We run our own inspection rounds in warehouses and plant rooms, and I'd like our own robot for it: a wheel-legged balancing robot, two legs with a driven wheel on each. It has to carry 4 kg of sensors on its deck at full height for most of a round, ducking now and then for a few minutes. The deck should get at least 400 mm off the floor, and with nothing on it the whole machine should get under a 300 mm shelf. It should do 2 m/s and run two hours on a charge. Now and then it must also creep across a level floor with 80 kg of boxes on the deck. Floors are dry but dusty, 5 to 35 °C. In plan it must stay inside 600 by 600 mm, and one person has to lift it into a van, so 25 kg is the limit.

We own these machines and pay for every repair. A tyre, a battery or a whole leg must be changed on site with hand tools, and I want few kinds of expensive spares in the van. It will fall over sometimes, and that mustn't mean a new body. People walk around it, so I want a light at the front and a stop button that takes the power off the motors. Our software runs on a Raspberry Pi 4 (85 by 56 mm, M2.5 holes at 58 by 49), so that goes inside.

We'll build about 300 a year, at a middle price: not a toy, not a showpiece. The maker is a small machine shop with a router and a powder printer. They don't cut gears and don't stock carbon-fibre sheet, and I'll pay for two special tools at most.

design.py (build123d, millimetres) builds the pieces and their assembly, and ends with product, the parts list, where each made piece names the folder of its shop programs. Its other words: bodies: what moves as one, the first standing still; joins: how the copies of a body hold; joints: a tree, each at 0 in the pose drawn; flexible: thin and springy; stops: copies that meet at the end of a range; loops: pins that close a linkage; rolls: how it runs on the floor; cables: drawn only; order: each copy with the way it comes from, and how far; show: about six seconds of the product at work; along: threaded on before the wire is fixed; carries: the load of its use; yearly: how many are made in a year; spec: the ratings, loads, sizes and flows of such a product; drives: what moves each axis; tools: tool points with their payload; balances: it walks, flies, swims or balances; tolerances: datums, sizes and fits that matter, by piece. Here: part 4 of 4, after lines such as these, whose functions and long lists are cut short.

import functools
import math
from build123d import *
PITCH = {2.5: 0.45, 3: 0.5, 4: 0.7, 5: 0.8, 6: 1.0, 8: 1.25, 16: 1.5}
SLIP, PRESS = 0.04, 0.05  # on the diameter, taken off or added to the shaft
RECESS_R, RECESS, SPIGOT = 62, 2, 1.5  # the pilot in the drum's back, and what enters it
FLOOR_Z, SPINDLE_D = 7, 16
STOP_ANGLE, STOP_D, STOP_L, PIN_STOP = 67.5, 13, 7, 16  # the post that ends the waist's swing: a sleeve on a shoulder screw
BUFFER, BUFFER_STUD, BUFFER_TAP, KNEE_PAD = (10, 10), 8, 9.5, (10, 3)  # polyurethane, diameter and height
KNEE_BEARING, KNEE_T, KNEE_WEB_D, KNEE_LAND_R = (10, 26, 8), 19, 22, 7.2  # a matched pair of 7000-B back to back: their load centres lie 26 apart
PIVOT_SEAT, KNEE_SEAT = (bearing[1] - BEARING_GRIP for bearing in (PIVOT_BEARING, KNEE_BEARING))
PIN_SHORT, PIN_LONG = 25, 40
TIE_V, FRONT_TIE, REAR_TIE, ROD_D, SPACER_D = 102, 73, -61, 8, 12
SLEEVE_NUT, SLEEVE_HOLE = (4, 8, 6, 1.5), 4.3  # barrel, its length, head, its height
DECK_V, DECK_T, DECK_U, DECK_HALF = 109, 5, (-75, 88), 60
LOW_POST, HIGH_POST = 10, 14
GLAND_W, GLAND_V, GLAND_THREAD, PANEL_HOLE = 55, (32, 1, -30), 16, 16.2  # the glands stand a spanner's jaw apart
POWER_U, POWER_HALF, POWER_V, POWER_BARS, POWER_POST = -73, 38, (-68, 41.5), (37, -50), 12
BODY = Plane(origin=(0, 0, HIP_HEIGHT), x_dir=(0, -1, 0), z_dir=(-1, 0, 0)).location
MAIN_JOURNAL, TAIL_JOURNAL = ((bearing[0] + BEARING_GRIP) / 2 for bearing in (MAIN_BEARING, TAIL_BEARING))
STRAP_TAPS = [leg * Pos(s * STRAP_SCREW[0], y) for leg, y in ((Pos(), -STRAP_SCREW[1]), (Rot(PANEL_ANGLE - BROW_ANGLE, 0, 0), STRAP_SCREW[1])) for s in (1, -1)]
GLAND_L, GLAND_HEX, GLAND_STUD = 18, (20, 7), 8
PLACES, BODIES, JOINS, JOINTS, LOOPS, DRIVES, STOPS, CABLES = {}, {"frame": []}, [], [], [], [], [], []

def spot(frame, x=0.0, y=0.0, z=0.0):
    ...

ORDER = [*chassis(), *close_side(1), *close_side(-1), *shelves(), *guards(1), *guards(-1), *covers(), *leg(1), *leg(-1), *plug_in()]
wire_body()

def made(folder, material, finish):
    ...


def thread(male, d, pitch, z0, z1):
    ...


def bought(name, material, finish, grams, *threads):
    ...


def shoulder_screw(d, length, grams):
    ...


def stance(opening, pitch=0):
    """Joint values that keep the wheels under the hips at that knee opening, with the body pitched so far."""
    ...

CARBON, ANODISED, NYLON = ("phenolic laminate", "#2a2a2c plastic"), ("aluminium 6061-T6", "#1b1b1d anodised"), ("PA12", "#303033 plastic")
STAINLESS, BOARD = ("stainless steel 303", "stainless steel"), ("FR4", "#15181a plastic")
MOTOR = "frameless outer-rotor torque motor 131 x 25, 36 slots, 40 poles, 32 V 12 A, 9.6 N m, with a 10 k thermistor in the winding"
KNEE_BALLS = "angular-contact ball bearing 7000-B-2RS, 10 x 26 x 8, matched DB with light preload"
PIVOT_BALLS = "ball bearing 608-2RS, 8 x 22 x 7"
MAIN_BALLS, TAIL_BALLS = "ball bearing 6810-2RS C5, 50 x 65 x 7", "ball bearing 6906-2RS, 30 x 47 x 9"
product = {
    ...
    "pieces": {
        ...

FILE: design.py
        "Centre tube": made("centre_tube", *ANODISED),
        "Tie spacer": made("tie_spacer", *ANODISED),
        "Inner spacer": made("inner_spacer", *ANODISED),
        "Roller spacer": made("roller_spacer", *ANODISED),
        "Pivot spacer": made("pivot_spacer", *ANODISED),
        "Knee spacer": made("knee_spacer", *STAINLESS),
        "Stator carrier": made("stator_carrier", *ANODISED),
        "Front rail": made("front_rail", *NYLON),
        "Rear rail": made("rear_rail", *NYLON),
        "Handle": made("handle", *NYLON),
        "Right thigh cap": made("right_thigh_cap", *NYLON),
        "Left thigh cap": made("left_thigh_cap", *NYLON),
        "Shank cap": made("shank_cap", *NYLON),
        "Cable clamp": made("cable_clamp", *NYLON),
        "Right jaw": made("right_jaw", *NYLON),
        "Left jaw": made("left_jaw", *NYLON),
        "Heat sink": made("heat_sink", "aluminium 6063-T6", "#1b1b1d anodised"),
        "Battery cradle": made("battery_cradle", *NYLON),
        "Spindle": made("spindle", *STAINLESS),
        "Tie rod": made("tie_rod", *STAINLESS),
        "Roller axle": made("roller_axle", *STAINLESS),
        "Driver board": made("driver_board", *BOARD),
        "Motion board": made("motion_board", *BOARD),
        "Power board": made("power_board", *BOARD),
        "Bearing plate": made("bearing_plate", "aluminium 6061-T6", "#55554f anodised"),
        "Hood strap": made("hood_strap", "aluminium 5052-H32", "#1b1b1d anodised"),
        "Bezel": made("bezel", "PA12", "#f5b800 paint"),
        "Face plate": made("face_plate", "acrylic", "#f2f2f7 plastic"),
        "Tyre": made("tyre", "rubber NR", "#39393c rubber"),
        "Battery pad": made("battery_pad", "foam", "dark grey foam"),
        "Screw M2.5x6": {"bought": "ISO4762 M2.5x6", "finish": "blackened steel"},
        "Screw M2.5x16": {"bought": "ISO4762 M2.5x16", "finish": "blackened steel"},
        "Screw M3x5": {"bought": "ISO4762 M3x5", "finish": "blackened steel"},
        "Screw M3x8": {"bought": "ISO4762 M3x8", "finish": "blackened steel"},
        "Screw M3x10": {"bought": "ISO4762 M3x10", "finish": "blackened steel"},
        "Screw M3x16": {"bought": "ISO4762 M3x16", "finish": "blackened steel"},
        "Screw M3x25": {"bought": "ISO4762 M3x25", "finish": "blackened steel"},
        "Screw M4x10": {"bought": "ISO4762 M4x10", "finish": "blackened steel"},
        "Screw M4x12": {"bought": "ISO4762 M4x12", "finish": "blackened steel"},
        "Screw M4x16": {"bought": "ISO4762 M4x16", "finish": "blackened steel"},
        "Screw M5x16": {"bought": "ISO4762 M5x16", "finish": "blackened steel"},
        "Button screw M3x6": {"bought": "ISO7380 M3x6", "finish": "blackened steel"},
        "Button screw M3x8": {"bought": "ISO7380 M3x8", "finish": "blackened steel"},
        "Button screw M3x10": {"bought": "ISO7380 M3x10", "finish": "blackened steel"},
        "Button screw M4x10": {"bought": "ISO7380 M4x10", "finish": "blackened steel"},
        "Button screw M5x16": {"bought": "ISO7380 M5x16", "finish": "blackened steel"},
        "Tapping screw": {"bought": "TAPPING 2.2x6.5"},
        "Lock nut M3": {"bought": "ISO10511 M3"},
        "Lock nut M4": {"bought": "ISO10511 M4"},
        "Lock nut M6": {"bought": "ISO7040 M6"},
        "Lock nut M8": {"bought": "ISO7040 M8"},
        "Dome nut M6": {"bought": "DIN1587 M6", "finish": "blackened steel"},
        "Washer M6": {"bought": "ISO7089 M6", "finish": "blackened steel"},
        "Washer M5": {"bought": "ISO7089 M5"},
        "Dowel": {"bought": "ISO2338 4x10"},
        "Small dowel": {"bought": "ISO2338 3x8"},
        "Knee shim": bought("precision shim 10.2 x 14 x 0.2, from a set in steps of 0.01", "stainless spring steel 301", "steel", 0.1),
        "Shaft ring": {**bought("spiral retaining ring for a 50 shaft, groove 48.5, two turns of 0.5", "spring steel", "blackened steel", 3), "flexible": True},
        "Bore ring": {**bought("spiral retaining ring for a 65 bore, groove 66.6, two turns of 0.5", "spring steel", "blackened steel", 4), "flexible": True},
        "Short pivot pin": shoulder_screw(ROD_D, PIN_SHORT, 17),
        "Long pivot pin": shoulder_screw(ROD_D, PIN_LONG, 23),
        "Knee pin": shoulder_screw(KNEE_BEARING[0], PIN_SHORT, 30),
        "Stop pin": shoulder_screw(ROD_D, PIN_STOP, 14),
        "Bearing 608 inner ring": bought(PIVOT_BALLS, "bearing steel 100Cr6", "steel", 4),
        "Bearing 608 outer ring": bought(PIVOT_BALLS, "bearing steel 100Cr6", "steel", 8),
        "Bearing 7000 inner ring": bought(KNEE_BALLS, "bearing steel 100Cr6", "steel", 7),
        "Bearing 7000 outer ring": bought(KNEE_BALLS, "bearing steel 100Cr6", "steel", 13),
        "Bearing 6906 inner ring": bought(TAIL_BALLS, "bearing steel 100Cr6", "steel", 20),
        "Bearing 6906 outer ring": bought(TAIL_BALLS, "bearing steel 100Cr6", "steel", 30),
        "Bearing 6810 inner ring": bought(MAIN_BALLS, "bearing steel 100Cr6", "steel", 20),
        "Bearing 6810 outer ring": bought(MAIN_BALLS, "bearing steel 100Cr6", "steel", 32),
        "Wave spring": bought("wave spring washer 39.5 x 46.5 x 0.4, five waves, free height 2.3, 120 N at 1.5", "spring steel", "steel", 1.5),
        "Stator": bought(MOTOR, "electrical steel M270-35A", "copper", 960),
        "Magnet ring": bought(MOTOR, "mild steel S235", "nickel", 290),
        "Encoder magnet": bought("encoder magnet 6 x 3, NdFeB, magnetised across its diameter", "mild steel S235", "nickel", 0.6),
        "Shaft seal": bought("rotary shaft seal 50 x 58 x 4, NBR", "rubber NBR", "black rubber", 4),
        "Grommet": bought("slit sealing sleeve grommet for a 12 bore and a 6 cable, 16 long, EPDM", "rubber EPDM", "black rubber", 2),
        "Roller": bought("skate wheel 64 x 24, 85A, for two 608 bearings", "TPU", "#141416 plastic", 66),
        "Battery": bought("lithium-ion pack 8S4P 18650, 29.6 V 12 Ah, 80 A and 120 A peak, with protection board, thermistor, 100 A fuse, carrying strap and XT90 lead", "PVC", "#0f74d8 plastic", 1700),
        "Computer": bought("Raspberry Pi 4 Model B, 5 V 3 A", "FR4", "#1f8a4c plastic", 46),
        "Ribbon header": bought("box header 2 x 20, 2.54 mm, upright, keyed", "PBT-GF30", "black plastic", 5),
        "Ribbon": bought("ribbon cable, 40 ways, with two keyed IDC sockets", "PVC", "grey plastic", 12),
        "Brake resistor": bought("aluminium-housed braking resistor 3.9 ohm 100 W, with a normally closed 110 C thermal cut-out, a 10 k thermistor and flying leads", "aluminium 6063-T6", "#c9a227 anodised", 125),
        "Lamp": bought("LED panel 112 x 62, 5 V 1.5 W", "FR4", "white plastic", 22),
        "Receiver": bought("radio receiver 2.4 GHz, SBUS, 5 V", "ABS", "black plastic", 8),
        "Stop button": bought("emergency stop switch 16 mm, latching, normally closed, 48 V 3 A", "PA6", "#c8281e plastic", 24, thread(True, 16, 1, 0, -10)),
        "Power button": bought("push switch 16 mm, latching, 48 V 3 A", "stainless steel 304", "steel", 14, thread(True, 16, 1, 0, -10)),
        "Mode switch": bought("sub-miniature toggle switch, 48 V 0.4 A", "brass C360", "nickel", 4, thread(True, 6, 0.75, 0, -8)),
        "Charge socket": {"bought": "JACK 5.5x2.1"},
        "Conduit gland": bought("divisible gland M16 x 1.5 for slit corrugated conduit 12, with cable grip", "PA6", "black plastic", 6, thread(True, GLAND_THREAD, PITCH[GLAND_THREAD], 0, -GLAND_STUD)),
        "Panel nut M16x1": bought("panel nut M16 x 1", "brass C360", "nickel", 3, thread(False, 16, 1, 0, 3)),
        "Panel nut M8": bought("panel nut M8 x 1", "brass C360", "nickel", 1, thread(False, 8, 1, 0, 2)),
        "Panel nut M6": bought("panel nut M6 x 0.75", "brass C360", "nickel", 0.5, thread(False, 6, 0.75, 0, 2)),
        "Stop sleeve": bought("spacer 8.2 x 13 x 7, steel", "mild steel S235", "blackened steel", 4),
        "Buffer": bought("stop buffer 10 x 10, polyurethane 90 A, with a steel stud M4 x 8", "TPU", "black rubber", 2, thread(True, 4, 0.7, 0, -BUFFER_STUD)),
        "Knee pad": {"bought": "FOOT 10x3"},
        "Sleeve nut M3": bought("sleeve nut M3, barrel 4 x 8, button head with hexagon socket", "mild steel S235", "blackened steel", 0.7, thread(False, 3, 0.5, -SLEEVE_NUT[1], -1)),
        "Conduit clip": bought("P-clip for a 12 conduit, closed bore 11.6", "PA6", "black plastic", 0.5),
        "Conduit strap": bought("hook-and-loop cable strap 10 x 150", "PA6", "black plastic", 1),
        "Cheek spacer": bought("spacer 3.2 x 6 x 10", "aluminium 6061-T6", "black paint", 0.6),
        "Board standoff": bought("hex standoff M3 x 12, male and female", "brass C360", "brass", 2.5, thread(True, 3, 0.5, 0, -6), thread(False, 3, 0.5, POWER_POST, POWER_POST - 7)),
        "Short standoff": bought("hex standoff M2.5 x 10, female", "brass C360", "brass", 1, thread(False, 2.5, 0.45, 0, LOW_POST)),
        "Long standoff": bought("hex standoff M2.5 x 14, male and female", "brass C360", "brass", 2, thread(True, 2.5, 0.45, 0, -6), thread(False, 2.5, 0.45, HIGH_POST, HIGH_POST - 7)),
    },
    "bodies": BODIES,
    "joins": JOINS,
    "joints": JOINTS,
    "loops": LOOPS,
    "stops": STOPS,
    "drives": DRIVES,
    "balances": True,
    "tools": [{"on": "Deck-1", "at": spot(BODY, 0, DECK_V + DECK_T), "payload_kg": 4}],
    # 4 kg is the standing payload; creeping, the deck takes 80 kg through the plates to the rollers.
    "carries": [{"on": ["Deck-1"], "newtons": 40}],
    "rolls": {"along": [0, -1, 0], "wheels": [["right wheel", "Tyre-1"], ["left wheel", "Tyre-2"]]},
    # Rails
    #   29.6 V pack (33.6 V full; 80 A, 120 A peak, 100 A fuse inside) > 8 AWG > XT90, which is the isolator; the charge socket feeds it 4 A through a 5 A fuse and a diode
    #   29.6 V drives, 72 A rated and 90 A at stall: 100 A contactor > six 20 A blade fuses > six XT30 (15 A, 30 A peak)
    #     the contactor's coil is fed through the power button, the brake resistor's thermal cut-out and a delay relay on the power board, so that any of them opens the contact
    #     the stop button's contact holds that relay: pressed, it drops the line of the drive rail's state at once, on which the controller brakes and sits down, and 2 s later the relay opens by itself
    #     from behind these a 10 ohm thermistor pre-charges the rail; a comparator lets the contactor close at 80% of the pack's voltage
    #       the drivers stay off under 19.6 V, and then take 2 W in all (5.3 W at most); at that point a thermistor 25% high still passes 6.4 W or more
    #     braking current returns to the pack; if it can't, a chopper switches the 3.9 ohm resistor on from 35.3 to 34.1 V (9 A, 320 W; a 10 A fuse guards its leads), under the suppressors' 40 V
    #       on its sink the resistor takes 12 kJ at once, and 23 W standing or 40 W driving for good; from 90 C the controller slows down and brakes in the wheels' windings
    #       if the chopper sticks on, the cut-out opens the contactor and the pre-charge at 110 C, after about half a minute
    #   29.6 V logic, 2 A: its own fuse straight from the pack > power button > Micro-Fit > XT30 on the motion board
    #   5 V, 3.5 A: step-down converter on the motion board > computer (40-way ribbon), lamp, receiver, and 3.3 V for controller, inertial sensor and CAN
    #   12 V, 0.1 A: a step-down converter on each driver board > the gate drivers, which rest until the contactor has closed, and a second converter > 3.3 V, 0.06 A (0.2 A at most) for the controller
    # Drives and inputs
    #   each of the six motors: the driver board in its hub (12 A rated and 15 A at stall from the rail, 21 A peak in a phase), three phase leads; no brakes
    #   each driver board: a 6 mm cable of two 1.5 mm2 cores and a CAN pair, through the hub, a clamp, a conduit and a gland to the power board
    #   each encoder: a chip under the driver board, facing the magnet on the spindle
    #   each motor's heat: a thermistor in the winding (two cores to the driver board) and one beside the bridge
    #     a hip loses 27 W empty and 41 W with 4 kg at the full standing height, which it holds for good (about 35 K warm); half crouched it loses 100 and 150 W,
    #     for 17 and 8 minutes; when the thermistors near 110 or 85 C the controller straightens the legs, and only if that fails settles onto the rollers
    #   each plug of the power board fits only its own kind of socket: motors XT30 and JST PH (all six alike), stop button JST XA, power button Micro-Fit 1 x 2,
    #     mode switch PicoBlade, charge socket JST VH (two cores each), brake resistor with cut-out and thermistor Mini-Fit 2 x 3
    #   logic supply, CAN, the mode switch, the drive rail's state and the resistor's heat: one Micro-Fit 2 x 4 on the power board, to four plugs of the motion board
    #   receiver: three cores to the motion board; lamp: two cores, switched there, on a JST EH that fits none of the signal sockets (JST PH); inertial sensor: on the motion board
    "cables": CABLES,
    "order": ORDER,
    # The press fit alone holds the spindle and its encoder magnet in the drum, warm too: H7/v6
    "tolerances": {"Spindle": {"features": [{"at": [(SPINDLE_D + PRESS) / 2, 0, (RECESS + FLOOR_Z) / 2], "size": "h6"}]}},
    "show": [
        {"light": True, "move": {"roll": 300}, "seconds": 1.2},
        {"move": stance(30), "seconds": 1.2},
        {"move": stance(120), "seconds": 1.2},
        {"move": stance(84, 20), "seconds": 0.8},
        {"move": stance(84, -20), "seconds": 0.8},
        {"move": {**stance(84), "roll": 0}, "seconds": 1.2},
    ],
    "spec": {"size": [528, 366, None], "grams": 23000, "volts": 29.6, "loads": [{"on": "Deck-1", "newtons": 800, "way": [0, 0, -1]}]},
}
